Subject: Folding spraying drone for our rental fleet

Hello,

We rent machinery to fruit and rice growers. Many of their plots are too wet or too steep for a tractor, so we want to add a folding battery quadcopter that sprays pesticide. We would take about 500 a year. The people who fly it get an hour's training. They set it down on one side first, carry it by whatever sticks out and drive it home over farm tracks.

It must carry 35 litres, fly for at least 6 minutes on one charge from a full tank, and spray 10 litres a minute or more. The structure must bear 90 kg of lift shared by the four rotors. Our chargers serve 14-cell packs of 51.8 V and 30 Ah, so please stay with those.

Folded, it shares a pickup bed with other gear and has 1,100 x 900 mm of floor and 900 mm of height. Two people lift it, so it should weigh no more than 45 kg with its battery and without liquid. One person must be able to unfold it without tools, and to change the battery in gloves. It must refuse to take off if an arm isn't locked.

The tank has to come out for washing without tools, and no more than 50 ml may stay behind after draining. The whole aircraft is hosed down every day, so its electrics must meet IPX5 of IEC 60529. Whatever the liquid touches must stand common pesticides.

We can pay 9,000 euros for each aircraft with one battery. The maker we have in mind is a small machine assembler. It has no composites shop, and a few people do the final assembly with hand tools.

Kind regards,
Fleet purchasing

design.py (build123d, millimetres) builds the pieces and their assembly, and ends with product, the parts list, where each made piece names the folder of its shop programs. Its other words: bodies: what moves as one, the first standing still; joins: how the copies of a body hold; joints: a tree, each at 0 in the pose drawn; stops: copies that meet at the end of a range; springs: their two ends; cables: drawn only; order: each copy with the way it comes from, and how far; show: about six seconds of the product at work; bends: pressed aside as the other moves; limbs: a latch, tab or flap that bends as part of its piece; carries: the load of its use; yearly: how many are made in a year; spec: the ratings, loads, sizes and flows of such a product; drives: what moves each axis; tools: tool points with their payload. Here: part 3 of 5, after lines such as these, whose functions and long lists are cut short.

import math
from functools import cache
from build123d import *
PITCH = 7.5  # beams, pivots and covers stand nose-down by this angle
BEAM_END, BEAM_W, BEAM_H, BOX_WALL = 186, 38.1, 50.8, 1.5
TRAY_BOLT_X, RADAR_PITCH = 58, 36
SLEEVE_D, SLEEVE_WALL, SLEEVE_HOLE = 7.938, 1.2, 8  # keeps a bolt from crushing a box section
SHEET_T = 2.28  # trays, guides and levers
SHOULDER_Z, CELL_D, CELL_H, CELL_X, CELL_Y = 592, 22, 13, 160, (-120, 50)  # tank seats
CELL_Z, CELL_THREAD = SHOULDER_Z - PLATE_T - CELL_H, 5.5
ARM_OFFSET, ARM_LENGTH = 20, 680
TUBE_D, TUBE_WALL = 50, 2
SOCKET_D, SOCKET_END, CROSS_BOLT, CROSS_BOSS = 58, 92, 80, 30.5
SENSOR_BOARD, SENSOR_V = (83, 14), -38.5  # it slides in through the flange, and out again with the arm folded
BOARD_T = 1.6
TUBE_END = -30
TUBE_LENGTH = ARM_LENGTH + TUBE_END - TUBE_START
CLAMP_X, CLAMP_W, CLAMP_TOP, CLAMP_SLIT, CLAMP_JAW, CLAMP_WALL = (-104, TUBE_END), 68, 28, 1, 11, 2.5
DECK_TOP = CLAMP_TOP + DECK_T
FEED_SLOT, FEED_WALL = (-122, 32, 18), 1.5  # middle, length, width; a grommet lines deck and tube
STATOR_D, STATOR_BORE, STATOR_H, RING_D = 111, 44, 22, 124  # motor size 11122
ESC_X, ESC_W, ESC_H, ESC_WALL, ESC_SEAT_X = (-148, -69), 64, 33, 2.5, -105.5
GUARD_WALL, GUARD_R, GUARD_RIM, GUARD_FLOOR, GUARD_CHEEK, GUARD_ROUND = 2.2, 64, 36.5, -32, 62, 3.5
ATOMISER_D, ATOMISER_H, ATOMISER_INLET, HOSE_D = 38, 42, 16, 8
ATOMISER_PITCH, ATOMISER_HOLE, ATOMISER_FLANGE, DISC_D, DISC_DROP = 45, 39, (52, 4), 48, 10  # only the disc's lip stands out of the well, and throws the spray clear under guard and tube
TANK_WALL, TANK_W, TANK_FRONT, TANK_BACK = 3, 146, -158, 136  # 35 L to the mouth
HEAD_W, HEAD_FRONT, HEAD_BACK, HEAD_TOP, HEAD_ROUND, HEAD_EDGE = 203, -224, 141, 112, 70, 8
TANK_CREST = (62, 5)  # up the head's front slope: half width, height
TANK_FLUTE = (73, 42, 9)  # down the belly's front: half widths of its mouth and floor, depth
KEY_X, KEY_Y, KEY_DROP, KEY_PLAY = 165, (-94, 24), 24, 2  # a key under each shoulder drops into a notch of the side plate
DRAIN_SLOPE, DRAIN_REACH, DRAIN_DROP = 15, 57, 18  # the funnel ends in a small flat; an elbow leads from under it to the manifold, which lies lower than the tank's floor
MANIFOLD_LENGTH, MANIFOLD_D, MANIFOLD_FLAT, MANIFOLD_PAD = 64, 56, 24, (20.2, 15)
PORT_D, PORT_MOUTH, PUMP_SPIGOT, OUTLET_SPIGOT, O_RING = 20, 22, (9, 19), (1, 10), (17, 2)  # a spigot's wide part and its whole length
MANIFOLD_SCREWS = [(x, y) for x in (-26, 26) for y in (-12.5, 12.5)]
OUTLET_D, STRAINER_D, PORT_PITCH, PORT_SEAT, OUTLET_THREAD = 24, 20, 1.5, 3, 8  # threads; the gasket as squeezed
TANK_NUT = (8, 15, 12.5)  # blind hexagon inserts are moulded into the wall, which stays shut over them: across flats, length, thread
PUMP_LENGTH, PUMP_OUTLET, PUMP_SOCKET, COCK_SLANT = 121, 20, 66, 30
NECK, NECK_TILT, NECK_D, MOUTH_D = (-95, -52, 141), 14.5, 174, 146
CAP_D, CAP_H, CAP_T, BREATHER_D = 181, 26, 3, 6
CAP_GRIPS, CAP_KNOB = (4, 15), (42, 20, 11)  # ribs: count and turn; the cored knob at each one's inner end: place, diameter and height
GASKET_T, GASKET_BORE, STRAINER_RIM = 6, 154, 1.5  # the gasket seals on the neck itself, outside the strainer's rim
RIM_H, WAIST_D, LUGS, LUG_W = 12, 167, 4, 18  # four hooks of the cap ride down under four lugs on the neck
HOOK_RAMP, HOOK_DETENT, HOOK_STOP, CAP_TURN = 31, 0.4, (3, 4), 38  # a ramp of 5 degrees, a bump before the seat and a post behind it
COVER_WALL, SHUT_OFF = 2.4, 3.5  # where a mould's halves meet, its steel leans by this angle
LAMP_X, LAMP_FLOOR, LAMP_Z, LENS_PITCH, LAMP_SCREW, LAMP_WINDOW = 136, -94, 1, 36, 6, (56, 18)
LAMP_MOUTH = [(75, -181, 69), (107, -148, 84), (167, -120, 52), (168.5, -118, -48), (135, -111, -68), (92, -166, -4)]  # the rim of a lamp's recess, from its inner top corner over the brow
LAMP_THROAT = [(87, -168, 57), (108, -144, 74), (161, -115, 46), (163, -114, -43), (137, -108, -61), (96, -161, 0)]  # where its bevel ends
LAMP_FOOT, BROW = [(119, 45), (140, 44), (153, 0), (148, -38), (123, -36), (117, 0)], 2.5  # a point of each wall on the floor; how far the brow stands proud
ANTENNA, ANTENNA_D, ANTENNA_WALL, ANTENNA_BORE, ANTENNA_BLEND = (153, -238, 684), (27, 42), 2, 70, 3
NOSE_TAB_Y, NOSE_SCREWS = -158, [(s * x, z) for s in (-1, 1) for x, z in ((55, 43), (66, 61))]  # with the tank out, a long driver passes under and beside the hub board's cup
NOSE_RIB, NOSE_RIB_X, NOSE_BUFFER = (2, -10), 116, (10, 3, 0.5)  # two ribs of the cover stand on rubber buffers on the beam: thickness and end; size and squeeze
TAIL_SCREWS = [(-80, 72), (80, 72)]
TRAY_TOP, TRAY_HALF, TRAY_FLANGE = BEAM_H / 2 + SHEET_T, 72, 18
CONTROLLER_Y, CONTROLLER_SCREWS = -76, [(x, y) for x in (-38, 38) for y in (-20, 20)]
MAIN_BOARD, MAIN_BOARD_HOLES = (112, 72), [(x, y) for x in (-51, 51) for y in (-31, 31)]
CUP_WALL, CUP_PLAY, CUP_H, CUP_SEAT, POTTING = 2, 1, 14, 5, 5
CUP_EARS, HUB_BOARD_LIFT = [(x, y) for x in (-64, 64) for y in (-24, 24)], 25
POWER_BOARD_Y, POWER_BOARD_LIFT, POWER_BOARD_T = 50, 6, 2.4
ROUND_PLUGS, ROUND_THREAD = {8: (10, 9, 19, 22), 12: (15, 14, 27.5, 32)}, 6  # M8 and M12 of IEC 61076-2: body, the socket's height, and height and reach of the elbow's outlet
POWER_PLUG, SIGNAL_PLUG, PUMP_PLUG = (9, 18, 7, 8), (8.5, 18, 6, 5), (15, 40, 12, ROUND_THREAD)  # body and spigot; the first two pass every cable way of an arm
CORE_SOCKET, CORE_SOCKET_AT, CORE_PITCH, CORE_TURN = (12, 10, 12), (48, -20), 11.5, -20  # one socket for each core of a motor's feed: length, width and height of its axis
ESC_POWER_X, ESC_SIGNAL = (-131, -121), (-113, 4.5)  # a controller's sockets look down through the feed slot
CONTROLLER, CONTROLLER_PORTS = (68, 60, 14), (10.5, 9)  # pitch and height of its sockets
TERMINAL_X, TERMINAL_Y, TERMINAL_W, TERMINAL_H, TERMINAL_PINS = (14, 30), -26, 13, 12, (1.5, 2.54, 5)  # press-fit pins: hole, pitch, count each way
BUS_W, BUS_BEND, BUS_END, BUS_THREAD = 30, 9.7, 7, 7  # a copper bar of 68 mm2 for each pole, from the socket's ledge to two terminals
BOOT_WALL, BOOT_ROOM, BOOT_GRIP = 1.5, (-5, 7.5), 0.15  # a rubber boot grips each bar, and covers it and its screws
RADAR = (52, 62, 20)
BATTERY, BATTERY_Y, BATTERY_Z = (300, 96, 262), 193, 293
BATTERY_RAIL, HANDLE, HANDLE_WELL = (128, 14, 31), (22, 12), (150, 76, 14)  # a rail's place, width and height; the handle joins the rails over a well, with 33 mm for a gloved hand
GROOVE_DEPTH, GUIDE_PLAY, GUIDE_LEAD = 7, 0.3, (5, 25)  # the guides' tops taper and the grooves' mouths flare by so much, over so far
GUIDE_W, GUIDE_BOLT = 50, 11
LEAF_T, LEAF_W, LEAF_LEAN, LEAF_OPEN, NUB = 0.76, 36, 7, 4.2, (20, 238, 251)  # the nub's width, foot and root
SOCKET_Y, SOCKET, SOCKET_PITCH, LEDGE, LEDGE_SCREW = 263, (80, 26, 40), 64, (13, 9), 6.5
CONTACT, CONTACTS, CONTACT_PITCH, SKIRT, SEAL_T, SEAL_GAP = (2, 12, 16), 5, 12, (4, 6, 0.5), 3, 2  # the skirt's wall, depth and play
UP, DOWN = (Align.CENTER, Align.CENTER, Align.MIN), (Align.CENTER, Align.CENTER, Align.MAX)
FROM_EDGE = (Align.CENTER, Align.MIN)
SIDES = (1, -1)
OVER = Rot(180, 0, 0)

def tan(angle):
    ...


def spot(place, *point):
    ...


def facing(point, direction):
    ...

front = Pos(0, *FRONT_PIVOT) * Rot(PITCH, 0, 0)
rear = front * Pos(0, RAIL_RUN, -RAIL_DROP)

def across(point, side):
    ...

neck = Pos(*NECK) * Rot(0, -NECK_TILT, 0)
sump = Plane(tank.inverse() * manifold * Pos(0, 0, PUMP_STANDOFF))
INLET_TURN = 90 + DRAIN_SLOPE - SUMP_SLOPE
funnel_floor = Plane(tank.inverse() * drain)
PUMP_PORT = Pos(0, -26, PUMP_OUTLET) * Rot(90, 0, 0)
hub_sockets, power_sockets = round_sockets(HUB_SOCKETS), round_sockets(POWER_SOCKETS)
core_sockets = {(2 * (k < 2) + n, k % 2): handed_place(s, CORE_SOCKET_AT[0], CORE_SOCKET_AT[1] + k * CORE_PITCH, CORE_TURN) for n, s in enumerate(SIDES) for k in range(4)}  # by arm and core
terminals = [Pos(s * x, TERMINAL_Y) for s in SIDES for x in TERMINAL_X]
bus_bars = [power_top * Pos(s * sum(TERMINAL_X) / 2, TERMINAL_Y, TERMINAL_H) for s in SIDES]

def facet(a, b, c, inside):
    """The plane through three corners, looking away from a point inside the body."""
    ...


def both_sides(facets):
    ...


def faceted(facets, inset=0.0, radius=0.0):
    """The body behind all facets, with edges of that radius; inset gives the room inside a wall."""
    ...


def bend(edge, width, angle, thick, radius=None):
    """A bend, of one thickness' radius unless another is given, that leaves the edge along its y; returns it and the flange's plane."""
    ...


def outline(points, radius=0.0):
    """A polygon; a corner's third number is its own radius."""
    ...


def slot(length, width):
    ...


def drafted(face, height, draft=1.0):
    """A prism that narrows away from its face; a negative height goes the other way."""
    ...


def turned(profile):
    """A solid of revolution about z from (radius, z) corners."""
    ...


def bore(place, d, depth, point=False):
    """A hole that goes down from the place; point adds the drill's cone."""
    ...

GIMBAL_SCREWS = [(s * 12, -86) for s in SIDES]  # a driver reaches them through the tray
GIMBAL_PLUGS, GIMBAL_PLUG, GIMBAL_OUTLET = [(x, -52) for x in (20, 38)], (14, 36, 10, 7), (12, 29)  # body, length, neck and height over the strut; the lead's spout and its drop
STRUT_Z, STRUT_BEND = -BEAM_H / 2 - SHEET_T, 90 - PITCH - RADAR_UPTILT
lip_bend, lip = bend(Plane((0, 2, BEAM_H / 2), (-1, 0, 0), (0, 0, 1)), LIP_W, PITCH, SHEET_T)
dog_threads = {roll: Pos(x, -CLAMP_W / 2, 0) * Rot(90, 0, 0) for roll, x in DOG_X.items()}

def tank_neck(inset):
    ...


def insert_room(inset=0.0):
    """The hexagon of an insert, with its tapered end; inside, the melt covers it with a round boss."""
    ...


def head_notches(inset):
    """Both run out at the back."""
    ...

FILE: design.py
def tank_body(inset=0.0):
    """A wide head that rests on the load cells, a narrow body that hangs between the rails, and the filler neck."""
    mid, ahead, top = (0, -40, 50), HEAD_FRONT, HEAD_TOP
    head = [Plane((0, 0, -2 * HEAD_ROUND), z_dir=(0, 0, -1)), Plane((0, 0, top)), Plane((HEAD_W, 0, 0), z_dir=(1, 0, 0)), Plane((0, ahead, 0), z_dir=(0, -1, 0)), Plane((0, HEAD_BACK, 0), z_dir=(0, 1, 0)),
            facet((84, 0, top), (84, 60, top), (HEAD_W, 0, 68), mid), facet((0, ahead, 88), (60, ahead, 88), (0, -130, top), mid), facet((0, 40, top), (60, 40, top), (0, HEAD_BACK, 88), mid),
            facet((76, ahead, 0), (76, ahead, 60), (HEAD_W, -168, 0), mid), facet((HEAD_W, 58, 0), (HEAD_W, 58, 60), (136, HEAD_BACK, 0), mid)]
    low = (0, -20, -150)
    belly = [Plane((0, 0, 50)), Plane((TANK_W, 0, 0), z_dir=(1, 0, 0)), Plane((0, TANK_FRONT, 0), z_dir=(0, -1, 0)), Plane((0, TANK_BACK, 0), z_dir=(0, 1, 0)), Plane(sump.origin, z_dir=-sump.z_dir),
             facet((TANK_W, TANK_FRONT, -286), (TANK_W, 40, -238), (60, -70, -352), low), facet((0, TANK_FRONT, -338), (60, TANK_FRONT, -338), (0, -70, -361), low),
             facet((TANK_W, -132, 0), (TANK_W, -132, -60), (122, TANK_FRONT, 0), low), facet((TANK_W, TANK_BACK, -169), (TANK_W, 30, -244), (60, TANK_BACK, -229), low)]
    belly += [Plane(funnel_floor.origin, z_dir=-funnel_floor.z_dir), facet(*[funnel_floor.from_local_coords(p) for p in ((24, -20, 0), (36, 20, 0), (84, -20, 24))], low)]
    half, proud = TANK_CREST
    crest = [head[6].offset(proud - 2), head[3].offset(1), facet((half, ahead, 91), (half, -130, 117), (half + 20, -130, 77), mid), Plane((0, -140, top - 2), z_dir=(0, -0.02, 1)),
             Plane((0, -100, 0), z_dir=(0, 1, 0)), Plane((0, 0, 10), z_dir=(0, 0, -1))]
    groove = [Plane((0, ahead, 78), z_dir=(0, 0.38, -1)), Plane((24, ahead, 78), z_dir=(1, 0.38, -1)), Plane((0, -250, 0), z_dir=(0, -1, 0)), Plane((0, 0, top + 9))]
    with BuildPart() as body:
        add(faceted(both_sides(head), inset, HEAD_ROUND))
        split(bisect_by=Plane.XY.offset(inset))
        fillet(body.edges().group_by(Axis.Z)[0], HEAD_EDGE - inset)
        for notch, edge in zip(head_notches(inset), (4, 10)):
            add([notch, notch.mirror(Plane.YZ)], mode=Mode.SUBTRACT)
            fillet(body.edges(Select.NEW), edge - inset)
        add(neck * tank_neck(inset))
        fillet(body.edges(Select.NEW), 2 + inset)
        add(faceted(both_sides(crest), inset, 24))
        add(faceted(both_sides(groove), -inset, 5), mode=Mode.SUBTRACT)
        add(faceted(both_sides(belly), inset, 30))
        fillet([e for e in body.edges(Select.NEW) if e.center().Z < 10], 5 + inset)
        key = [Plane((KEY_X, 0, 0), z_dir=(1, 0, 0)), Plane((KEY_X, 0, -KEY_DROP), z_dir=(1, 0, -1)), Plane((0, KEY_Y[0], 0), z_dir=(0, -1, 0)), Plane((0, KEY_Y[1], 0), z_dir=(0, 1, 0))]
        add(faceted(both_sides(key + [Plane((0, 0, 40)), Plane((0, 0, -70), z_dir=(0, 0, -1))]), inset, 6))
        fillet(body.edges(Select.NEW), 3 + inset)
        for s in SIDES:  # the grips run out at the back, for a mould of two halves
            grip = [Plane((s * (TANK_W - 10), 0, 0), z_dir=(-s, 0, 0)), Plane((s * (TANK_W + 30), 0, 0), z_dir=(s, 0, 0))]
            grip += [Plane((s * TANK_W, y, z), z_dir=(-s * 1.2, dy, dz)) for y, z, dy, dz in ((-45, 0, -1, 0), (170, 0, 1, 0), (0, -128, 0, 1), (0, -196, 0, -1))]
            add(faceted(grip, -inset, 5), mode=Mode.SUBTRACT)
        mouth, floor, depth = TANK_FLUTE
        flute = [Plane((0, TANK_FRONT + depth, 0), z_dir=(0, 1, 0)), Plane((mouth, TANK_FRONT, 0), z_dir=(depth, mouth - floor, 0)), Plane((0, TANK_FRONT, -20), z_dir=(0, 1, 1)),
                 Plane((0, TANK_FRONT - 15, 0), z_dir=(0, -1, 0)), Plane((0, 0, -400), z_dir=(0, 0, -1))]
        add(faceted(both_sides(flute), -inset, 8), mode=Mode.SUBTRACT)
        add([sump.location * Pos(*p) * insert_room(inset) for p in MANIFOLD_SCREWS], mode=Mode.SUBTRACT)
    return body.part


drain_hole = (funnel_floor.location * OVER, OUTLET_D + 0.5)


def make_tank():
    with BuildPart() as shell:
        add(tank_body())
        add(tank_body(TANK_WALL), mode=Mode.SUBTRACT)
        add([bore(neck, MOUTH_D, TANK_WALL + 1), bore(*drain_hole, TANK_WALL + 1)], mode=Mode.SUBTRACT)
    return shell.part


CAP_SEAT = 4.3  # the gasket as squeezed, by about 70 N
HOOK_Z, HOOK_LEAD, HOOK_R = -CAP_SEAT - RIM_H, GASKET_T - CAP_SEAT + 0.5, (WAIST_D / 2 + 0.5, NECK_D / 2 + 1.1)
HOOK_SEAT = LUG_W / 2 + 0.2
HOOK_TOP = [(-HOOK_SEAT - 2 - HOOK_RAMP, HOOK_Z - HOOK_LEAD), (-HOOK_SEAT - 2, HOOK_Z + HOOK_DETENT), (-HOOK_SEAT, HOOK_Z), (HOOK_SEAT, HOOK_Z), (HOOK_SEAT + 0.3, HOOK_Z + HOOK_STOP[1]),
            (HOOK_SEAT + HOOK_STOP[0], HOOK_Z + HOOK_STOP[1])]  # along the rim, and height


def cap_knobs(inset=0.0):
    place, r, top = CAP_KNOB[0], CAP_KNOB[1] / 2 - inset, CAP_T + CAP_KNOB[2] - inset
    knob = turned([(0, -bool(inset)), (r, -bool(inset)), (r - 1, top - 2), (r - 3, top), (0, top)])
    return [Rot(0, 0, CAP_GRIPS[1] + 360 * k / CAP_GRIPS[0]) * Pos(place, 0, 0) * knob for k in range(CAP_GRIPS[0])]


def cap_room():
    low = STRAINER_RIM + 0.2 - CAP_SEAT
    spigot = [(GASKET_BORE / 2 - 1.7, 0), (GASKET_BORE / 2 - 1.6, low), (GASKET_BORE / 2 + 0.7, low), (GASKET_BORE / 2 + 0.8, 0)]  # takes the stretched gasket and keeps the strainer down
    return turned([(0, 0), *spigot, (NECK_D / 2 + 0.6, 0), (NECK_D / 2 + 0.8, 2 * CAP_T - CAP_H), (NECK_D / 2 + 1.2, CAP_T - CAP_H), (0, CAP_T - CAP_H)]).fuse(*cap_knobs(CAP_T - 0.5))


def round_cap(side_view, section):
    """What a side view and a turned section have in common, at each lug."""
    body = Solid.extrude(Plane.YZ * outline(side_view), (CAP_D, 0, 0)).intersect(turned(section)).solids()[0]
    return [Rot(0, 0, 360 * k / LUGS) * body for k in range(LUGS)]


def cap_windows():
    """The mould reaches the hooks through these; they lie outside the seal."""
    (start, _), (end, _) = HOOK_TOP[0], HOOK_TOP[-1]
    return round_cap([(start - 1.6, CAP_T), (start - 0.3, HOOK_TOP[0][1]), *HOOK_TOP[1:-1], (end + 0.3, HOOK_TOP[-1][1]), (end + 1.3, CAP_T)],
                     [(HOOK_R[0] - 1.5, CAP_T), (HOOK_R[0], CAP_T - CAP_H), (HOOK_R[1], CAP_T - CAP_H), (HOOK_R[1] + 0.3, CAP_T)])


def make_filler_cap():
    (start, low), (end, _) = HOOK_TOP[0], HOOK_TOP[-1]
    hooks = round_cap([*HOOK_TOP, (end - 0.2, HOOK_Z - 3.6), (start + 0.1, low - 1.6)], [(HOOK_R[0], 0), (HOOK_R[0] + 0.3, CAP_T - CAP_H), (HOOK_R[1] + 1, CAP_T - CAP_H), (HOOK_R[1] + 1, 0)])
    with BuildPart() as cap:
        add(turned([(0, CAP_T), (CAP_D / 2 - 1.2, CAP_T), (CAP_D / 2 - 0.3, CAP_T - 1), (CAP_D / 2, CAP_T - CAP_H), (0, CAP_T - CAP_H)]))
        with PolarLocations(58, *CAP_GRIPS):
            add(drafted(Pos(0, 0, CAP_T) * outline([(-16, -1.8), (16, -1.8), (16, 1.8), (-16, 1.8)], 1.5), 8, 3))
        add(cap_knobs())
        add(cap_room(), mode=Mode.SUBTRACT)
        add(hooks)
        add(cap_windows(), mode=Mode.SUBTRACT)
        Hole(BREATHER_D / 2)
    return cap.part


def ring(outside, inside, height):
    with BuildPart() as part:
        Cylinder(outside / 2, height, align=UP)
        Hole(inside / 2)
    return part.part


def make_cap_gasket():
    return ring(WAIST_D - 2, GASKET_BORE, GASKET_T)


def make_port_gasket():  # between the outlet and the tank's moulded outside, squeezed by a seventh
    return ring(OUTLET_D + 10, OUTLET_D + 0.2, PORT_SEAT + 0.5)


MANIFOLD_PROFILE = [(22, -MANIFOLD_LENGTH / 2), (23, 1 - MANIFOLD_LENGTH / 2), (23, -22), (MANIFOLD_D / 2, -16), (MANIFOLD_D / 2, 16), (23, 22), (23, MANIFOLD_LENGTH / 2 - 1), (22, MANIFOLD_LENGTH / 2)]
MANIFOLD_BORE, STRAINER_THREAD, STRAINER_CORE = 12, 13, 18.5


def port(wide, deep, lead):
    """(radius, z) down from the face: a mouth, a cone that leads the O-ring in, and the bore that it seals in."""
    return [(PORT_MOUTH / 2, 0), (PORT_MOUTH / 2, -wide - 0.5), (PORT_D / 2, -wide - 0.5 - lead), (PORT_D / 2, -deep - 0.5)]


PUMP_BORE, OUTLET_BORE = port(*PUMP_SPIGOT, 1.7), port(*OUTLET_SPIGOT, 0.6)
inlet_port, strainer_port = (Rot(INLET_TURN, 0, 0) * side * Pos(0, 0, MANIFOLD_FLAT) for side in (Pos(), OVER))


def make_manifold():
    with BuildPart() as tee:
        add(Rot(0, 90, 0) * turned([(MANIFOLD_BORE / 2, -MANIFOLD_LENGTH / 2), *MANIFOLD_PROFILE, (MANIFOLD_BORE / 2, MANIFOLD_LENGTH / 2)]))
        for flat in (Pos(0, 0, MANIFOLD_FLAT), inlet_port, strainer_port):
            split(bisect_by=Plane(flat), keep=Keep.BOTTOM)
        with GridLocations(2 * MANIFOLD_PAD[0] + 20, 0, 2, 1), Locations(*[(0, 0, s * (MANIFOLD_PAD[1] + 10)) for s in SIDES]):
            Box(20, MANIFOLD_D, 20, mode=Mode.SUBTRACT)
        for place, corners in [(Rot(0, s * 90, 0) * Pos(0, 0, MANIFOLD_LENGTH / 2), PUMP_BORE) for s in SIDES] + [(inlet_port, OUTLET_BORE)]:
            add(place * turned([(0, 0), *corners, (0, corners[-1][1])]), mode=Mode.SUBTRACT)
        add([bore(inlet_port, STRAINER_CORE, MANIFOLD_D), bore(strainer_port, STRAINER_D, STRAINER_THREAD)], mode=Mode.SUBTRACT)
        with Locations(*MANIFOLD_SCREWS):
            Hole(5.5 / 2)
    return tee.part


# ---------------------------------------------------------------- covers
NOSE_MID = (0, -60, 20)
nose_roof = facet((168, -120, 53), (82, 18, 114), (205, 52, 50), NOSE_MID)
NOSE_FACETS = [nose_roof, facet((0, -181, 73), (60, -181, 73), (0, -167, -6), NOSE_MID), facet((74, -183, 72), (168, -122, 52), (170, -119, -51), NOSE_MID),
               facet((0, -181, 73), (60, -181, 73), (0, -105, 94), NOSE_MID), facet((0, -105, 94), (60, -105, 94), (0, -44, 110), NOSE_MID), facet((0, -44, 110), (60, -44, 110), (0, 18, 114), NOSE_MID),
               facet((170, -120, 52), (171, -120, -51), (198, -45, 40), NOSE_MID), facet((198, -45, 40), (198, -45, 0), (206, 52, 40), NOSE_MID), facet((171, -119, -53), (135, -112, -73), (135, -55, -89), NOSE_MID),
               Plane((0, 90, 0), z_dir=(0, 1, 0)), Plane((0, 0, -130), z_dir=(0, 0, -1))]


def round_of(corners):
    return list(zip(corners, corners[1:] + corners[:1]))

def lamp_recess(inset):
    """The funnel down to the lamp, and the wider bevel at its mouth."""
    inside, ends = (LAMP_X - 6, -135, LAMP_Z), [Plane((0, LAMP_FLOOR, 0), z_dir=(0, 1, 0)), Plane((0, -200, 0), z_dir=(0, -1, 0))]
    walls = [facet(a, b, (x, LAMP_FLOOR, z), inside) for (a, b), (x, z) in zip(round_of(LAMP_THROAT), LAMP_FOOT)]
    bevels = [facet(a, b, (Vector(c) + Vector(d)) / 2, (LAMP_X - 6, -190, LAMP_Z)) for (a, b), (c, d) in zip(round_of(LAMP_MOUTH), round_of(LAMP_THROAT))]
    return [faceted(walls + ends, -inset, 2), faceted(bevels + [ends[0].offset(-8), ends[1]], -inset, 2)]


def lamp_brow(inset):
    """A gable over the recess, which runs back into the roof."""
    inner, peak, outer = (Vector(p) + Vector(0, 0, BROW) for p in LAMP_MOUTH[:3])
    slopes = [facet(inner + Vector(0, 0, BROW), peak, peak + Vector(0, 10, 1), NOSE_MID), facet(peak, outer, peak + Vector(0, 50, 1), NOSE_MID)]
    ends = [Plane(inner, z_dir=(-1, -0.1, 0.3)), Plane((0, -70, 0), z_dir=(0, 1, 0)), Plane((0, 0, 30), z_dir=(0, 0, -1))]
    return faceted(slopes + ends + [NOSE_FACETS[k].offset(-1) for k in (1, 2, 6)], inset, 4)


def nose_scoop(inset):
    """Sunk into the roof, with a lip and two cut corners at its front."""
    above, lip, corner = (0, -80, 130), (45, -131, 86.8), (73, -101, 95)
    floor = Solid.extrude(Plane.YZ.offset(-100) * outline([(y, z - inset) for y, z in ((-150, 74), (-44, 101), (100, 110))] + [(100, 140), (-150, 140)]), (200, 0, 0))
    walls = [facet(lip, across(Vector(lip), -1), (0, -118, 82), above), facet(lip, corner, (40, -118, 82), above), facet(corner, (60, -101, 86.5), (50, 18, 105), above)]
    return floor.intersect(faceted(both_sides(walls), -inset)).solids()[0]


def nose_chin(inset):
    """A notch in the lower edge of the face, over the radar."""
    below = (0, -175, -20)
    return faceted(both_sides([facet((0, -168, 0), (33, -168, 0), (0, -152, -7), below), facet((33, -168, 0), (29, -167, -6), (26, -152, -7), below)]), -inset)


@cache
def nose_body(inset=0.0):
    with BuildPart() as body:
        add(faceted(both_sides(NOSE_FACETS), inset, 6))
        below = (0, -100, -60)
        arch = [facet((0, -167, -6), (60, -167, -6), (0, -67, -9), below), facet((93, -167, -6), (132, -140, -64), (130, -55, -76), below), Plane((0, 0, -140), z_dir=(0, 0, -1)), Plane((0, -200, 0), z_dir=(0, -1, 0)), Plane((0, 100, 0), z_dir=(0, 1, 0))]
        add(faceted(both_sides(arch), -inset), mode=Mode.SUBTRACT)
        if not inset:
            fillet([edge for edge in body.edges(Select.NEW) if edge.center().Y < 60], 2)
        for jowl in both_sides([facet(*LAMP_MOUTH[3:], NOSE_MID)]):
            split(bisect_by=jowl.offset(1.5 - inset), keep=Keep.BOTTOM)
        add([lamp_brow(inset), lamp_brow(inset).mirror(Plane.YZ)])
        for cut in lamp_recess(inset):
            add([cut, cut.mirror(Plane.YZ)], mode=Mode.SUBTRACT)
        add([nose_scoop(inset), nose_chin(inset)], mode=Mode.SUBTRACT)
    return body.part


def nose_trim():
    """All that lies behind the cover's rim: round the tank, the hinges, the legs and the radar."""
    plan = Solid.extrude(Pos(0, 0, -160) * outline([(-260, 68), (-82, 15), (82, 15), (260, 68), (260, 130), (-260, 130)]), (0, 0, 320))
    side = Solid.extrude(Plane.YZ.offset(120) * outline([(130, 47), (-62, 36), (-80, 26), (-80, -16), (-68, -26), (-66, -160), (130, -160)]), (140, 0, 0))
    side = side.split(Plane((142, -58, 0), z_dir=(1, tan(SHUT_OFF), 0)))
    below = Solid.extrude(Pos(0, 0, -160) * outline([(-143, 130), (-143, -50), (-90, -42), (-78, -150), (78, -150), (90, -42), (143, -50), (143, 130)]), (0, 0, 170))
    return plan.fuse(side, side.mirror(Plane.YZ), below).clean()


def lamp_windows():
    return [Plane((s * LAMP_X, LAMP_FLOOR + COVER_WALL, LAMP_Z), (0, 0, 1), (0, -1, 0)) * slot(*LAMP_WINDOW) for s in SIDES]


antenna_holes = [front.inverse() * Pos(s * ANTENNA[0], ANTENNA[1], ANTENNA[2]) for s in SIDES]


def nose_ribs():
    """From the lamps' recesses and the roof down to the buffers; a ramp at the end rides up on them."""
    thick, end, foot = *NOSE_RIB, BEAM_H / 2 + NOSE_BUFFER[1] - NOSE_BUFFER[2] - tan(0.6) * (-BEAM_W / 2 + 160)
    side = Solid.extrude(Plane.YZ.offset(-150) * outline([(-160, foot), (end - 3, foot + tan(0.6) * (end + 157)), (end, foot + 4), (end, 120), (-160, 120)]), (300, 0, 0))
    plans = [outline([(s * NOSE_RIB_X + a * (thick / 2 + tan(0.55) * (-50 - y)), y) for a, y in ((1, -160), (1, end), (-1, end), (-1, -160))]) for s in SIDES]
    ribs = [Solid.extrude(plan, (0, 0, 130)).intersect(side).solids()[0].intersect(nose_body(1)).solids() for plan in plans]
    return [max(rib, key=lambda solid: solid.volume) for rib in ribs]


def nose_moulding():
    with BuildPart() as cover:
        add(nose_body())
        add([nose_body(COVER_WALL), nose_trim()], mode=Mode.SUBTRACT)
        for x, z in NOSE_SCREWS:
            depth = 181 + NOSE_TAB_Y - (73 - z) * 14 / 79 - COVER_WALL
            boss = Pos(x, NOSE_TAB_Y, z) * Rot(-90, 0, 0)
            add(boss * turned([(1.4, 0), (3.4, 0), (3.6, -depth - 1), (0, -depth - 1), (0, 0.5 - depth), (1.3, 0.5 - depth)]))
        add(nose_ribs())
        for window in lamp_windows():
            extrude(window, COVER_WALL, mode=Mode.SUBTRACT)
    return cover.part


def make_nose_cover():
    with BuildPart() as cover:
        add(nose_moulding())
        add([bore(p, 8, ANTENNA_BORE) for p in antenna_holes], mode=Mode.SUBTRACT)
    return cover.part


antenna_foot = Plane(Pos(*ANTENNA).inverse() * front * nose_roof.location)
ANTENNA_TURN = 180 - 2 * math.degrees(math.atan2(antenna_foot.z_dir.Y, antenna_foot.z_dir.X))


def antenna_body(inset=0.0):
    return turned([(0, -inset), (ANTENNA_D[0] / 2 - 1.5 - inset * 0.4, -inset), (ANTENNA_D[0] / 2 - inset, -1.5 - inset * 0.4), (ANTENNA_D[1] / 2 - inset, -80), (0, -80)])


def make_antenna_cone():
    """A blend runs round its slanted foot, on a thin rim."""
    rim = antenna_foot.offset(1)
    with BuildPart() as cone:
        add(antenna_body())
        with Locations(rim):
            Box(400, 400, 100, align=DOWN)
        fillet(cone.edges(Select.NEW), ANTENNA_BLEND)
        split(bisect_by=rim)
        extrude(cone.faces().filter_by(rim)[0], 1 / rim.z_dir.Z, dir=(0, 0, -1))
        add(antenna_body(ANTENNA_WALL), mode=Mode.SUBTRACT)
    return cone.part


BEZEL, BEZEL_SUNK, LENS_D, LENS_RIM = (25, 64, 5), 0.4, 14, (18, 0.8)


def bezel_room():
    with BuildSketch() as room:
        SlotOverall(BEZEL[1] - 4, BEZEL[0] - 4, rotation=90)
        with Locations(*[(0, s * LAMP_SCREW) for s in SIDES]):
            Circle(3.2, mode=Mode.SUBTRACT)
    return drafted(room.face(), BEZEL[2] - 2, 2)


def make_lamp_bezel():
    with BuildPart() as bezel:
        with BuildSketch() as plan:
            SlotOverall(BEZEL[1], BEZEL[0], rotation=90)
        extrude(amount=BEZEL[2], taper=4)
        with BuildSketch(Plane.XY.offset(BEZEL[2])):
            SlotOverall(BEZEL[1] - 5, BEZEL[0] - 5, rotation=90)
        extrude(amount=-BEZEL_SUNK, mode=Mode.SUBTRACT)
        add(bezel_room(), mode=Mode.SUBTRACT)
        spigot = [Pos(0, 0, BEZEL[2] - 2) * Rot(0, 0, 90) * slot(*[size - less for size in LAMP_WINDOW]) for less in (0.1, 2.7)]  # it centres the lamp in the cover
        add(drafted(spigot[0], -BEZEL[2] + 0.7, 0.6).cut(drafted(spigot[1], -BEZEL[2], -0.6)))
        with Locations(*[(0, s * LAMP_SCREW) for s in SIDES]):
            Cylinder(3, COVER_WALL, align=DOWN)
            with Locations((0, 0, -COVER_WALL)):
                Cylinder(1.8 / 2, COVER_WALL + BEZEL[2] - 1.5, align=UP, mode=Mode.SUBTRACT)
        with Locations(*[(0, s * LENS_PITCH / 2, BEZEL[2] - BEZEL_SUNK) for s in SIDES]):
            Cone(LENS_RIM[0] / 2, LENS_RIM[0] / 2 - 0.5, LENS_RIM[1], align=UP)
            with Locations((0, 0, LENS_RIM[1])):
                CounterSinkHole(LENS_D / 2 + 0.05, LENS_D / 2 + 1, counter_sink_angle=120)
    return bezel.part


TAIL_MID, TAIL_RIM, TAIL_TOP, TAIL_NOTCH = (0, 0, 50), 33, 101, -24
TAIL_FACETS = [Plane((0, 0, TAIL_TOP)), facet((118, 0, TAIL_TOP), (118, 20, TAIL_TOP), (196, 0, 62), TAIL_MID), facet((0, 24, TAIL_TOP), (60, 24, TAIL_TOP), (0, 116, 52), TAIL_MID),
               facet((118, 24, TAIL_TOP), (196, 46, 62), (100, 100, 60), TAIL_MID),
               Plane((196, 0, 62), z_dir=(1, 0, tan(3))), Plane((0, 116, 52), z_dir=(0, 1, tan(5))), Plane((196, 56, 50), z_dir=(0.5, 0.866, tan(5))), Plane((0, -140, 0), z_dir=(0, -1, 0)), Plane((0, 0, 0), z_dir=(0, 0, -1))]


def tail_body(inset=0.0):
    return faceted(both_sides(TAIL_FACETS), inset, 8)


def tail_trim():
    """All that lies under the rim, and the notch for the battery and its plug."""
    under = Solid.extrude(Plane.YZ.offset(-240) * outline([(160, TAIL_RIM), (-30, TAIL_RIM), (-104, 66), (-98, 104), (-98, 140), (-180, 140), (-180, -20), (160, -20)]), (480, 0, 0))
    plan = outline([(-156, -180), (156, -180), (156, TAIL_NOTCH), (52, TAIL_NOTCH), (48, 16), (-48, 16), (-52, TAIL_NOTCH), (-156, TAIL_NOTCH)])
    notch = drafted(Pos(0, 0, TAIL_RIM - 3) * plan, TAIL_TOP - TAIL_RIM + 6, 3.5)
    return under.fuse(notch).clean()


def tail_wells(inset=0.0):
    return [Pos(*p, TRAY_TOP + inset) * turned([(0, 0), (7 - inset, 0), (8.5 - inset, 60), (0, 60)]) for p in TAIL_SCREWS]


def make_tail_cover():
    with BuildPart() as cover:
        add(tail_body())
        add([tail_body(COVER_WALL), tail_trim()], mode=Mode.SUBTRACT)
        add([s for w in tail_wells() for s in w.intersect(tail_body(1)).solids()])
        add(tail_wells(COVER_WALL), mode=Mode.SUBTRACT)
        with Locations(*TAIL_SCREWS):
            Hole(4.5 / 2)
    return cover.part


# ---------------------------------------------------------------- boards
LAMP_BOARD, LAMP_BOARD_HOLES = (26, 64), [(0, s * LAMP_SCREW) for s in SIDES]


def bare_board(size, holes, d, thick=BOARD_T):
    with BuildPart() as board:
        with BuildSketch():
            RectangleRounded(*size, 2)
            if holes:
                with Locations(*holes):
                    Circle(d / 2, mode=Mode.SUBTRACT)
        extrude(amount=thick)
    return board.part


def make_power_board():
    hole, pitch, count = TERMINAL_PINS
    with BuildPart() as board:
        add(bare_board(MAIN_BOARD, MAIN_BOARD_HOLES, 3.2, POWER_BOARD_T))
        with Locations(*terminals), GridLocations(pitch, pitch, count, count):
            Hole(hole / 2)
    return board.part


def make_hub_board():
    return bare_board(MAIN_BOARD, MAIN_BOARD_HOLES, 3.2)


def make_lamp_board():
    return bare_board(LAMP_BOARD, LAMP_BOARD_HOLES, 2.7)


def make_lock_board():
    return bare_board(SENSOR_BOARD, [], 0)


def cup_room(height):
    with BuildPart() as room:
        with BuildSketch(Plane.XY.offset(CUP_WALL)):
            RectangleRounded(*[size + 2 * CUP_PLAY for size in MAIN_BOARD], 3)
        extrude(amount=height - CUP_WALL, taper=-1)
        fillet(room.edges().group_by(Axis.Z)[0], CUP_WALL / 2 + 0.2)
        add([Pos(*p) * turned([(0, 0), (2.1, 0), (2, CUP_SEAT), (1.5, CUP_SEAT), (1.4, CUP_SEAT + 3), (0, CUP_SEAT + 3)]) for p in MAIN_BOARD_HOLES], mode=Mode.SUBTRACT)
    return room.part


def make_board_cup():
    with BuildPart() as cup:
        with BuildSketch():
            RectangleRounded(*[size + 2 * (CUP_PLAY + CUP_WALL) for size in MAIN_BOARD], 3 + CUP_WALL)
        extrude(amount=CUP_H, taper=1)
        with BuildSketch():
            with Locations(*[(0, y) for _, y in CUP_EARS[:2]]):
                SlotCenterToCenter(2 * CUP_EARS[-1][0], 10)
        extrude(amount=CUP_WALL, taper=1)
        add(cup_room(CUP_H), mode=Mode.SUBTRACT)
        with Locations(*CUP_EARS):
            Hole(3.4 / 2)
    return cup.part


def potting(thick, sockets, blocks=()):  # the resin is drawn round the bare board and its sockets
    with BuildPart() as resin:
        add(cup_room(CUP_SEAT + thick + POTTING))
        add(Pos(0, 0, CUP_SEAT) * bare_board(MAIN_BOARD, [], 0, thick), mode=Mode.SUBTRACT)
        with BuildSketch(Plane.XY.offset(CUP_SEAT + thick)):
            for d, place in sockets.values():
                with Locations(place):
                    Circle(ROUND_PLUGS[d][0] / 2)
            for places, size in blocks:
                with Locations(*places):
                    Rectangle(*size)
        extrude(amount=POTTING, mode=Mode.SUBTRACT)
    return resin.part


def make_power_potting():
    return potting(POWER_BOARD_T, power_sockets, [(terminals, (TERMINAL_W, TERMINAL_W)), (core_sockets.values(), CORE_SOCKET[:2])])


def make_hub_potting():
    return potting(BOARD_T, hub_sockets)


bus_bend, bus_leg = bend(Plane((0, -BUS_BEND, 0), (-1, 0, 0), (0, 0, 1)), BUS_W, PITCH, SHEET_T)
BUS_SCREWS = [x - sum(TERMINAL_X) / 2 for x in TERMINAL_X]
BUS_REACH = spot(bus_bars[0] * bus_leg.location, 0, 0, 0).Y - SOCKET_Y - SOCKET[1] / 2  # from the bend to the socket's back
bus_holes = [Pos(x, 0) for x in BUS_SCREWS] + [bus_leg.location * Pos(x, BUS_REACH - LEDGE_SCREW) for x in BUS_SCREWS]


def make_bus_bar():
    """Its origin lies on its two terminals; its leg is bent to the level of the socket's ledge."""
    with BuildPart() as bar:
        for plane, near, far in ((Plane.XY, -BUS_BEND, BUS_END), (bus_leg, 0, BUS_REACH - 0.5)):
            extrude(plane * outline([(-BUS_W / 2, near), (BUS_W / 2, near), (BUS_W / 2, far, 2), (-BUS_W / 2, far, 2)]), SHEET_T)
        add(bus_bend)
        add([bore(p * Pos(0, 0, SHEET_T), 5.5, SHEET_T) for p in bus_holes], mode=Mode.SUBTRACT)
    return bar.part


def boot_body(wall):
    """With no wall, the room inside the boot."""
    half, (low, high) = BUS_W / 2 - BOOT_GRIP + wall, BOOT_ROOM
    plan = outline([(-half, -2 * BUS_W), (half, -2 * BUS_W), (half, BUS_END + 0.3 + wall, 1 + wall), (-half, BUS_END + 0.3 + wall, 1 + wall)])
    return drafted(plan, high + wall, SHUT_OFF).fuse(drafted(plan, low, -SHUT_OFF))


def make_terminal_boot():
    """Open below, and toward the socket, which its rim lies against."""
    with BuildPart() as boot:
        add(boot_body(BOOT_WALL))
        add(boot_body(0), mode=Mode.SUBTRACT)
        split(bisect_by=Plane(bus_leg.from_local_coords((0, BUS_REACH)), z_dir=-bus_leg.y_dir))
    return boot.part


# ---------------------------------------------------------------- bought units
def make_arm_tube():
    with BuildPart() as tube:
        with BuildSketch(Plane.YZ.offset(TUBE_END)):
            Circle(TUBE_D / 2)
            Circle(TUBE_D / 2 - TUBE_WALL, mode=Mode.SUBTRACT)
        extrude(amount=-TUBE_LENGTH)
        with Locations((CROSS_BOLT - ARM_LENGTH, 0)):
            Hole(SLEEVE_HOLE / 2)
        with BuildSketch():
            with Locations((FEED_SLOT[0], 0)):
                RectangleRounded(FEED_SLOT[1] + 1, FEED_SLOT[2] + 6, FEED_SLOT[2] / 2)
        extrude(amount=TUBE_D, mode=Mode.SUBTRACT)
        add([bore(Rot(-roll, 0, 0) * p, 5.1, CLAMP_W / 2) for roll, p in dog_threads.items()], mode=Mode.SUBTRACT)
    return tube.part


def make_feed_grommet():
    """z = 0 on the deck; its skirt reaches through the tube's wall."""
    with BuildPart() as grommet:
        extrude(slot(FEED_SLOT[1] + 2, FEED_SLOT[2] + 4), FEED_WALL)
        extrude(slot(FEED_SLOT[1] + 0.4, FEED_SLOT[2] + 0.4), -14)
        extrude(slot(FEED_SLOT[1] - 2 * FEED_WALL, FEED_SLOT[2] - 2 * FEED_WALL), 15, both=True, mode=Mode.SUBTRACT)
    return grommet.part


def make_stator():
    """36 wound teeth on a light carrier."""
    with BuildPart() as stator:
        add(turned([(STATOR_BORE / 2, 0), (25, 0), (25, 6), (38, 6), (38, 0), (STATOR_D / 2, 0), (STATOR_D / 2, STATOR_H), (38, STATOR_H), (38, 12), (25, 12), (25, STATOR_H), (STATOR_BORE / 2, STATOR_H)]))
        with Locations((0, 0, STATOR_H / 2)), PolarLocations(47, 36):
            Box(12, 6.4, STATOR_H + 8)
        with PolarLocations(31.5, 6):
            Hole(5.5)
    return stator.part


def make_magnet_ring():
    """A steel yoke with 42 magnets."""
    with BuildPart() as yoke:
        with BuildSketch():
            Circle(RING_D / 2)
            Circle(STATOR_D / 2 + 3.4, mode=Mode.SUBTRACT)
            with PolarLocations(STATOR_D / 2 + 2.2, 42):
                Rectangle(3.4, 7)
        extrude(amount=STATOR_H + 4)
    return yoke.part


def plug_room(place, plug):
    """The bore that a plug's spigot enters."""
    return bore(place, plug[2], plug[3] + 0.5)


def make_plug(d, length, spigot_d, depth):
    """A straight plug; z = 0 on the socket's face."""
    return turned([(0, -depth), (spigot_d / 2 - 0.5, -depth), (spigot_d / 2, 0.5 - depth), (spigot_d / 2, 0), (d / 2, 0), (d / 2, 0.7 * length), (0.36 * d, length), (0, length)])


def make_round_socket(thread_d):  # its pins and key are left out
    d, height = ROUND_PLUGS[thread_d][:2]
    with BuildPart() as socket:
        Cylinder(d / 2, height, align=UP)
        add(bore(Pos(0, 0, height), thread_d, ROUND_THREAD + 0.5), mode=Mode.SUBTRACT)
    return socket.part


def make_elbow_plug(thread_d):
    """Its origin is its socket's; the lead leaves along x."""
    d, foot, axis, reach = ROUND_PLUGS[thread_d]
    with BuildPart() as plug:
        add(turned([(0, foot - ROUND_THREAD), (thread_d / 2, foot - ROUND_THREAD), (thread_d / 2, foot), (d / 2, foot), (d / 2, axis + d / 2 - 1), (d / 2 - 1, axis + d / 2), (0, axis + d / 2)]))
        add(Pos(0, 0, axis) * Rot(0, 90, 0) * turned([(0, 0), (0.42 * d, 0), (0.42 * d, 0.6 * reach), (0.3 * d, reach), (0, reach)]))
    return plug.part


core_mouth = Pos(CORE_SOCKET[0] / 2, 0, CORE_SOCKET[2]) * Rot(0, 90, 0)


def make_power_socket():  # its solder pins are left out
    length, width, axis = CORE_SOCKET
    with BuildPart() as socket:
        Box(length, width, axis + width / 2, align=UP)
        fillet(socket.edges().filter_by(Axis.X).group_by(Axis.Z)[-1], width / 2 - 1)
        add(plug_room(core_mouth, POWER_PLUG), mode=Mode.SUBTRACT)
    return socket.part


def make_battery_terminal():
    hole, pitch, count = TERMINAL_PINS
    with BuildPart() as terminal:
        Box(TERMINAL_W, TERMINAL_W, TERMINAL_H, align=UP)
        with GridLocations(pitch, pitch, count, count):
            Cylinder(hole / 2 + 0.01, POWER_BOARD_T, align=DOWN)
        add(bore(Pos(0, 0, TERMINAL_H), 5, BUS_THREAD), mode=Mode.SUBTRACT)
    return terminal.part


ESC_UNIT = (60, 42, 10)
esc_seat = Pos(ESC_SEAT_X, 0, DECK_TOP + ESC_H - ESC_WALL)
esc_power = [Pos(x - ESC_SEAT_X, 0, -ESC_UNIT[2]) * OVER for x in ESC_POWER_X]
esc_signal = {s: Pos(ESC_SIGNAL[0] - ESC_SEAT_X, s * ESC_SIGNAL[1], -ESC_UNIT[2]) * OVER for s in SIDES}


def make_speed_controller():
    """Its two capacitors lie to either side of the phase leads."""
    with BuildPart() as unit:
        Box(*ESC_UNIT, align=DOWN)
        fillet(unit.edges().filter_by(Axis.Z), 4)
        with Locations((14, 0, -ESC_UNIT[2])), GridLocations(0, 29, 1, 2):
            Cylinder(5.5, 24, rotation=(0, 90, 0), align=Align.CENTER)
        add([plug_room(p, POWER_PLUG) for p in esc_power] + [plug_room(p, SIGNAL_PLUG) for p in esc_signal.values()], mode=Mode.SUBTRACT)
    return unit.part


def make_atomiser():
    """Goes into the guard from below, up to its flange; the hose pushes into its side, and the spray cools its motor."""
    r, (flange, thick) = ATOMISER_D / 2, ATOMISER_FLANGE
    with BuildPart() as unit:
        add(turned([(3.1, -thick), (flange / 2, -thick), (flange / 2, 0), (r, 0), (r, ATOMISER_H - 2), (r - 2, ATOMISER_H), (0, ATOMISER_H), (0, 10), (3.1, 10)]))
        add(bore(facing((-r, 0, ATOMISER_INLET), (-1, 0, 0)), HOSE_D, 10), mode=Mode.SUBTRACT)
        add([bore(Pos(s * ATOMISER_PITCH / 2, 0), 3, thick) for s in SIDES], mode=Mode.SUBTRACT)
    return unit.part


def make_atomiser_disc():
    """A cup that opens downward, fed through its shaft."""
    top = -ATOMISER_FLANGE[1] - 0.6
    return turned([(0, 9), (3, 9), (3, top), (15, top), (DISC_D / 2, 0.6 - DISC_DROP), (DISC_D / 2, -DISC_DROP), (DISC_D / 2 - 2, -DISC_DROP), (14.6, top - 1.6), (0, top - 1.6)])


def make_guard_plug():
    """Its skirt's barb snaps over the guard's floor."""
    skirt = ATOMISER_HOLE / 2 - 0.1
    return turned([(0, 0), (skirt - 1, 0), (skirt - 1, 6), (skirt - 0.4, 6), (skirt + 0.5, GUARD_WALL + 0.1), (skirt, GUARD_WALL + 0.1), (skirt, 0), (ATOMISER_FLANGE[0] / 2, 0), (ATOMISER_FLANGE[0] / 2 - 1, -2), (0, -2)])


def spigot(length):
    """(radius, z) from a spigot's tip over its O-ring's groove; the ring is squeezed by a quarter."""
    r, groove = PORT_D / 2 - 0.05, O_RING[0] / 2
    return [(r - 0.7, -length), (r, 0.7 - length), (r, 2 - length), (groove, 2 - length), (groove, 4.7 - length), (r, 4.7 - length)]


def make_o_ring():
    with BuildPart() as seal:
        Torus(sum(O_RING) / 2, O_RING[1] / 2)
    return seal.part


pump_socket = facing((0, 32, PUMP_SOCKET), (0, 1, 0))


def make_pump():
    """Push-in inlet along -z; outlet M16 x 1.5 and an M12 socket along y."""
    wide, deep = PUMP_SPIGOT
    with BuildPart() as pump:
        add(turned([(6, -deep), *spigot(deep), (PORT_D / 2 - 0.05, -wide - 1.5), (PORT_MOUTH / 2 - 0.05, -wide), (PORT_MOUTH / 2 - 0.05, 0), (23, 0), (23, 6), (26, 8), (26, 34), (23, 36), (23, 40), (25.5, 42), (25.5, PUMP_LENGTH - 1), (24.5, PUMP_LENGTH), (6, PUMP_LENGTH),
                    (6, PUMP_LENGTH - 4), (3.05, PUMP_LENGTH - 4), (3.05, 28), (20, 28), (20, 12), (6, 12)]))
        with Locations(Plane((0, 20, PUMP_OUTLET), z_dir=(0, 1, 0))):
            Cylinder(11, 10, align=UP)
            Cylinder(8, 19, align=UP)
            with Locations((0, 0, -4)):
                Cylinder(4.5, 24, align=UP, mode=Mode.SUBTRACT)
        with Locations((0, -22, 74)):
            Box(16, 16, 20)
        add(bore(pump_socket, PUMP_PLUG[0], 10))
        add([bore(PUMP_PORT * Pos(0, 0, 1), 8, 9), plug_room(pump_socket, PUMP_PLUG)], mode=Mode.SUBTRACT)
        with Locations(*[(0, y, x - MANIFOLD_LENGTH / 2) for x, y in MANIFOLD_SCREWS[2:]]):
            Cylinder(5.2 / 2, PORT_MOUTH, rotation=(0, 90, 0), mode=Mode.SUBTRACT)
    return pump.part


def make_drain_cock():
    """An elbow, M8 x 1; its spout hangs down."""
    with BuildPart() as cock:
        add(turned([(0, -5), (4, -5), (4, 0), (6.5, 0), (6.5, 13), (5, 15), (0, 15)]))
        add(Pos(0, 0, 8) * Rot(0, -60, 0) * turned([(0, 0), (6, 0), (6, 18), (4.5, 19), (4.5, 28), (3, 28), (3, 10), (0, 10)]))
    return cock.part


def make_drain_plug():
    return turned([(0, -5), (4, -5), (4, 0), (7, 0), (7, 4), (5, 6), (0, 6)])


def make_pump_impeller():
    with BuildPart() as impeller:
        add(turned([(0, 25), (18, 25), (18, 27), (3, 27), (3, PUMP_LENGTH - 3), (0, PUMP_LENGTH - 3)]))
        with Locations((0, 0, 25)), PolarLocations(12, 6):
            Box(11, 1.5, 8, align=DOWN)
    return impeller.part


def make_flowmeter():
    """Union nut M16 x 1.5; push-in coupling for an 8 mm hose."""
    return turned([(8, 0), (12, 0), (12, 12), (13, 13), (13, 44), (11, 46), (7, 46), (7, 56), (5.5, 56), (5.5, 58), (7, 58), (7, 60), (4, 60), (4, 44), (3.5, 44), (3.5, 10), (8, 10)])


def make_outlet_strainer():
    """Screws into the manifold from behind; its slotted cage enters the tank's outlet."""
    top = 2 * MANIFOLD_FLAT - OUTLET_SPIGOT[1] + 4
    with BuildPart() as plug:
        add(turned([(0, -2), (13, -2), (13, 0), (STRAINER_D / 2, 0), (STRAINER_D / 2, 10), (6.4, 10), (6.4, top), (5.4, top), (5.4, 10), (0, 10)]))
        with BuildSketch(Plane.XY.offset(-2)):
            RegularPolygon(17 / 2, 6, major_radius=False)
        extrude(amount=-4)
        with Locations((0, 0, MANIFOLD_FLAT - 2)), PolarLocations(0, 2):
            Box(14, 6.4, 18, mode=Mode.SUBTRACT)
    return plug.part


OUTLET_BODY, OUTLET_WAY, OUTLET_FLANGE, OUTLET_KEY = 30, 13, (32, 1.5), 14


def make_tank_outlet():
    """An elbow under the funnel's floor, with its origin on the tank's outside; its spigot points along y."""
    top, thread_end, corner = -PORT_SEAT, -PORT_SEAT - OUTLET_THREAD, -DRAIN_DROP
    branch, reach = facing((0, DRAIN_REACH - MANIFOLD_FLAT, corner), (0, -1, 0)), DRAIN_REACH - MANIFOLD_FLAT
    with BuildPart() as elbow:
        add(turned([(0, top), (OUTLET_D / 2 + 5, top), (OUTLET_D / 2 + 5, top - 2), (OUTLET_BODY / 2, top - 3), (OUTLET_BODY / 2, thread_end - 2), (11.5, thread_end - 5), (11.5, corner - 9), (9, corner - 11.5), (0, corner - 11.5)]))
        add(branch * turned([(0, -OUTLET_SPIGOT[1]), *spigot(OUTLET_SPIGOT[1]), (PORT_D / 2 - 0.05, reach), (0, reach)]))
        add([bore(Pos(), OUTLET_D, -thread_end), bore(Pos(), OUTLET_WAY + 3, DRAIN_DROP + OUTLET_WAY / 2 + 0.5), bore(branch * Pos(0, 0, reach), OUTLET_WAY, DRAIN_REACH)], mode=Mode.SUBTRACT)
    return elbow.part


def make_outlet_nut():
    """A threaded sleeve, put in through the filler neck on a long hexagon key; slots in its thin flange let the floor run dry."""
    (flange, thick), end = OUTLET_FLANGE, 1 - PORT_SEAT - OUTLET_THREAD
    with BuildPart() as nut:
        add(turned([(0, TANK_WALL + thick), (flange / 2, TANK_WALL + thick), (flange / 2, TANK_WALL), (OUTLET_D / 2, TANK_WALL), (OUTLET_D / 2, end), (0, end)]))
        with BuildSketch():
            RegularPolygon(OUTLET_KEY / 2, 6, major_radius=False)
        extrude(amount=OUTLET_D, both=True, mode=Mode.SUBTRACT)
        with Locations((0, 0, TANK_WALL)):
            Box(4, flange + 1, thick, align=UP, mode=Mode.SUBTRACT)
    return nut.part


def make_tank_nut():  # its barbs are left out
    """z = 0 on the tank's outside."""
    with BuildPart() as nut:
        add(insert_room())
        add(bore(OVER, 5, TANK_NUT[2]), mode=Mode.SUBTRACT)
    return nut.part


def make_breather():
    """Lets air in as the tank empties, and no liquid out."""
    stem = BREATHER_D / 2 + 0.3
    return turned([(2, 1.2), (5, 1.2), (5.5, 0), (stem, 0), (stem, -5), (stem - 0.6, -8), (2, -8)])


def make_filler_strainer():
    with BuildPart() as basket:
        add(turned([(GASKET_BORE / 2 - 0.5, 0), (GASKET_BORE / 2 - 0.5, STRAINER_RIM), (MOUTH_D / 2 - 2, STRAINER_RIM), (60, -58.5), (0, -58.5), (0, -60), (61.3, -60), (MOUTH_D / 2 - 0.7, 0)]))
        with Locations((0, 0, -60)), PolarLocations(36, 6):
            Hole(14, 3)
    return basket.part


SOCKET_Z = spot(rear * lip.location, 0, 0, SHEET_T).Z
LEDGE_Z = spot(bus_bars[0] * bus_leg.location, 0, 0, 0).Z - SOCKET_Z
ledge_threads = [Pos(s * x, SOCKET[1] / 2 + LEDGE_SCREW, LEDGE_Z) for s in SIDES for x in TERMINAL_X]


def make_battery():
    w, d, h = BATTERY
    floor, groove, (rail, rail_w, rail_h), (wall, skirt, play) = w / 2 - GROOVE_DEPTH, GUIDE_W / 2 + GUIDE_PLAY, BATTERY_RAIL, SKIRT
    plug = Pos(0, SOCKET_Y - BATTERY_Y, SOCKET_Z + SOCKET[2] + SEAL_GAP - BATTERY_Z)  # the pack stands on the guides' feet, and squeezes the seal by a third
    with BuildPart() as pack:
        Box(w, d, h, align=UP)
        chamfer(pack.edges().filter_by(Axis.Z) + pack.edges().group_by(Axis.Z)[-1], 4)
        half = [(groove + GUIDE_LEAD[0], 0), (groove, GUIDE_LEAD[1]), (groove, h)]
        bridge = [(d / 2 - 4, h, 0), (d / 2 - 8, h + rail_h, 8), (8 - d / 2, h + rail_h, 8), (4 - d / 2, h, 0), (-groove - 6, h, 0), (-groove - 2, h + 14), (groove + 2, h + 14), (groove + 6, h, 0)]
        for s in SIDES:
            extrude(Plane.YZ.offset(s * floor) * outline(half + [(-y, z) for y, z in reversed(half)]), GROOVE_DEPTH, dir=(s, 0, 0), mode=Mode.SUBTRACT)
            extrude(Plane.YZ.offset(s * rail) * outline(bridge, 4), rail_w, dir=(s, 0, 0))
        extrude(Plane.XZ * outline([(-floor, NUB[1]), (-w / 2, NUB[2] - 2), (-w / 2, NUB[2] + 1.5), (-floor, NUB[2])]), NUB[0] / 2, both=True)
        with BuildSketch(Plane.YZ):
            with Locations((0, h + rail_h - HANDLE[1] / 2)):
                RectangleRounded(*HANDLE, 5)
        extrude(amount=rail, both=True)
        with BuildSketch(Plane.XY.offset(h)):
            RectangleRounded(*HANDLE_WELL[:2], 12)
        extrude(amount=-HANDLE_WELL[2], mode=Mode.SUBTRACT)
        with GridLocations(w - 30, d - 18, 2, 2):
            Box(22, 14, 6, align=DOWN)
        with Locations(Plane.XZ.offset(d / 2)), Locations(*[(s * (w / 2 - 18), z) for s in SIDES for z in (58, h - 58)]):
            Hole(3, 4)
        with Locations((0, -d / 2, 110)), GridLocations(11, 0, 23, 1):
            Box(2, 3, 190, mode=Mode.SUBTRACT)
        with Locations(plug * Pos(0, SOCKET[1] / 2 + wall, -skirt)):
            Box(SOCKET[0] + 2 * wall, plug.position.Y + SOCKET[1] / 2 + wall - d / 2 + 5, h - 4 - plug.position.Z + skirt, align=(Align.CENTER, Align.MAX, Align.MIN))
        with BuildSketch(Plane(plug)):
            RectangleRounded(SOCKET[0] + 2 * play, SOCKET[1] + 2 * play, 4)
        extrude(amount=-skirt, taper=-10, mode=Mode.SUBTRACT)
        with Locations(plug), GridLocations(CONTACT_PITCH, 0, CONTACTS, 1):
            Box(CONTACT[0] + 0.1, CONTACT[1] + 0.8, CONTACT[2], align=UP, mode=Mode.SUBTRACT)
    return pack.part


def make_battery_socket():
    """Its blades stand on top; two ledges at its back take the bus bars."""
    with BuildPart() as socket:
        Box(*SOCKET, align=UP)
        fillet(socket.edges().filter_by(Axis.Z), 4)
        with Locations((0, 0, SOCKET[2])), GridLocations(CONTACT_PITCH, 0, CONTACTS, 1):
            Box(*CONTACT, align=UP)
        chamfer(socket.edges().group_by(Axis.Z)[-1], 0.7)
        with Locations(*[(s * sum(TERMINAL_X) / 2, SOCKET[1] / 2 + LEDGE[0], LEDGE_Z) for s in SIDES]):
            Box(BUS_W - 1, LEDGE[0] + 1, LEDGE[1], align=(Align.CENTER, Align.MAX, Align.MAX))
        add([bore(Pos(s * SOCKET_PITCH / 2, 0) * OVER, 5, 9) for s in SIDES] + [bore(p, 5, BUS_THREAD) for p in ledge_threads], mode=Mode.SUBTRACT)
    return socket.part


SEAL_SLOT = (CONTACT[1] + 3, CONTACT[0] + 1)


def make_socket_seal():
    with BuildPart() as seal:
        with BuildSketch():
            RectangleRounded(*SOCKET[:2], 4)
            with GridLocations(CONTACT_PITCH, 0, CONTACTS, 1):
                SlotOverall(*SEAL_SLOT, rotation=90, mode=Mode.SUBTRACT)
        extrude(amount=SEAL_T)
    return seal.part


def controller_port(x, heading):
    return facing((x * CONTROLLER_PORTS[0] + heading[0] * CONTROLLER[0] / 2, heading[1] * CONTROLLER[1] / 2, CONTROLLER_PORTS[1]), heading)


controller_ports = {(name, s): controller_port(s * x, (0, y, 0)) for name, x, y in (("supply", 0.5, 1), ("rear motor", 1.5, 1), ("front motor", 2.5, 1), ("radio", 2, -1)) for s in SIDES}
controller_ports |= {("antenna", s): controller_port(0, (s, 0, 0)) for s in SIDES} | {("video", 1): controller_port(1, (0, -1, 0))}

def make_flight_controller():
    with BuildPart() as unit:
        Box(*CONTROLLER, align=UP)
        fillet(unit.edges().filter_by(Axis.Z), 3)
        with Locations((0, 0, CONTROLLER[2])), GridLocations(6, 0, 10, 1):
            Box(2, 50, 4, align=UP)
        with Locations(*[(0, y) for y in (-20, 20)]):
            Box(84, 9, 3, align=UP)
        with Locations(*CONTROLLER_SCREWS):
            Hole(3.4 / 2)
        add([plug_room(p, SIGNAL_PLUG) for p in controller_ports.values()], mode=Mode.SUBTRACT)
    return unit.part


def make_radar():
    with BuildPart() as unit:
        Box(*RADAR, align=UP)
        fillet(unit.edges().filter_by(Axis.Z), 3)
        chamfer(unit.edges().group_by(Axis.Z)[-1], 1.5)
        add([bore(Pos(s * RADAR_PITCH / 2, 0) * OVER, 5, 9) for s in SIDES], mode=Mode.SUBTRACT)
    return unit.part


gimbal = Pos(0, -324, 442)  # on the camera's tilt axis
CAMERA, CAMERA_X, TILT_MOTOR = (29, 27, 29), -2.5, (26, 9)
GIMBAL_PLATE, GIMBAL_PLATE_Y, GIMBAL_PLATE_Z, DAMPER, DAMPER_PITCH = (46, 48, 2.5), 10, 25, (11, 12), (33, 32)
GIMBAL_DRIVER, GIMBAL_DRIVER_Y, GIMBAL_THREAD = (42, 36), 12, 6
gimbal_threads = [gimbal.inverse() * front * Pos(*p, STRUT_Z) for p in GIMBAL_SCREWS]


def make_gimbal():
    """The driver's case, a cradle that hangs from it on four rubber balls, and a single arm with the tilt motor."""
    (d, length), (ball, height), thick, side = TILT_MOTOR, DAMPER, GIMBAL_PLATE[2], CAMERA_X + CAMERA[0] / 2 + 0.3
    upper = GIMBAL_PLATE_Z + thick + height
    with BuildPart() as unit:
        with BuildSketch(Plane.XY.offset(upper)):
            with Locations((0, GIMBAL_DRIVER_Y)):
                RectangleRounded(*GIMBAL_DRIVER, 3)
        extrude(amount=60)
        split(bisect_by=Plane(gimbal_threads[0]), keep=Keep.BOTTOM)
        with Locations(*[(s * GIMBAL_DRIVER[0] / 2, GIMBAL_DRIVER_Y, upper + 9) for s in SIDES]), GridLocations(0, 6, 1, 5):
            Box(2, 2, 9, mode=Mode.SUBTRACT)
        with BuildSketch(Plane.XY.offset(GIMBAL_PLATE_Z), Plane.XY.offset(upper)):
            with Locations((0, GIMBAL_PLATE_Y)):
                RectangleRounded(*GIMBAL_PLATE[:2], 6)
        extrude(amount=thick)
        with Locations((0, GIMBAL_PLATE_Y, upper - height)), GridLocations(*DAMPER_PITCH, 2, 2):
            add(turned([(0, -thick - 1.5), (3, -thick - 1.5), (3, 1.5), (ball / 2, 4), (ball / 2, height - 4), (3, height - 1.5), (3, height + 1), (0, height + 1)]))
        with BuildSketch(Plane.YZ.offset(side + length)):
            Circle(d / 2 - 3)
            Rectangle(d / 2, GIMBAL_PLATE_Z + thick, align=FROM_EDGE)
        extrude(amount=3)
        add(Plane.YZ.offset(side) * turned([(4.05, 0), (d / 2, 0), (d / 2, length - 1.5), (d / 2 - 1.5, length), (5, length), (5, length + 4.5), (0, length + 4.5), (0, 7), (4.05, 7)]))
        add([bore(p, 3, GIMBAL_THREAD) for p in gimbal_threads], mode=Mode.SUBTRACT)
    return unit.part


def make_camera():
    with BuildPart() as unit:
        with Locations((CAMERA_X, 0, 0)):
            Box(*CAMERA)
        fillet(unit.edges().filter_by(Axis.X), 10)
        fillet(unit.edges().group_by(Axis.X)[0], 3)
        add(facing((CAMERA_X, 0, 0), (0, -1, 0)) * turned([(0, 0), (10, 0), (10, 15.5), (9, 16.5), (7, 16.5), (6, 15), (0, 15.5)]))
        with Locations(Plane.YZ):
            Cylinder(4, CAMERA_X + CAMERA[0] / 2 + 7, align=UP)
    return unit.part


def make_gimbal_plug():
    """A panel socket with its mated elbow plug; z = 0 under the strut, which its barb snaps over."""
    (d, length, neck_d, height), (reach, drop) = GIMBAL_PLUG, GIMBAL_OUTLET
    r, neck_r, top = d / 2, neck_d / 2, SHEET_T + 0.1
    with BuildPart() as plug:
        add(turned([(0, -length), (r - 1, -length), (r, 1 - length), (r, -22), (r - 1.5, -22), (r - 1.5, -20), (r, -20), (r, 0), (neck_r, 0), (neck_r, top), (neck_r + 0.5, top), (neck_r - 1, top + height), (0, top + height)]))
        with Locations(Plane.YZ.shift_origin((0, 0, -drop))):
            Cylinder(3.5, reach, align=UP)
    return plug.part


def make_load_cell():
    with BuildPart() as cell:
        add(turned([(0, 0), (CELL_D / 2, 0), (CELL_D / 2, CELL_H - 3), (8, CELL_H - 2), (8, CELL_H), (0, CELL_H)]))
        add([bore(OVER, 5, CELL_THREAD), bore(Pos(0, 0, CELL_H), 4, CELL_THREAD)], mode=Mode.SUBTRACT)
    return cell.part


def make_lens():
    with BuildPart() as lens:
        Cylinder(LENS_D / 2, 4.5, align=UP)
        fillet(lens.edges().group_by(Axis.Z)[-1], 1.5)
    return lens.part
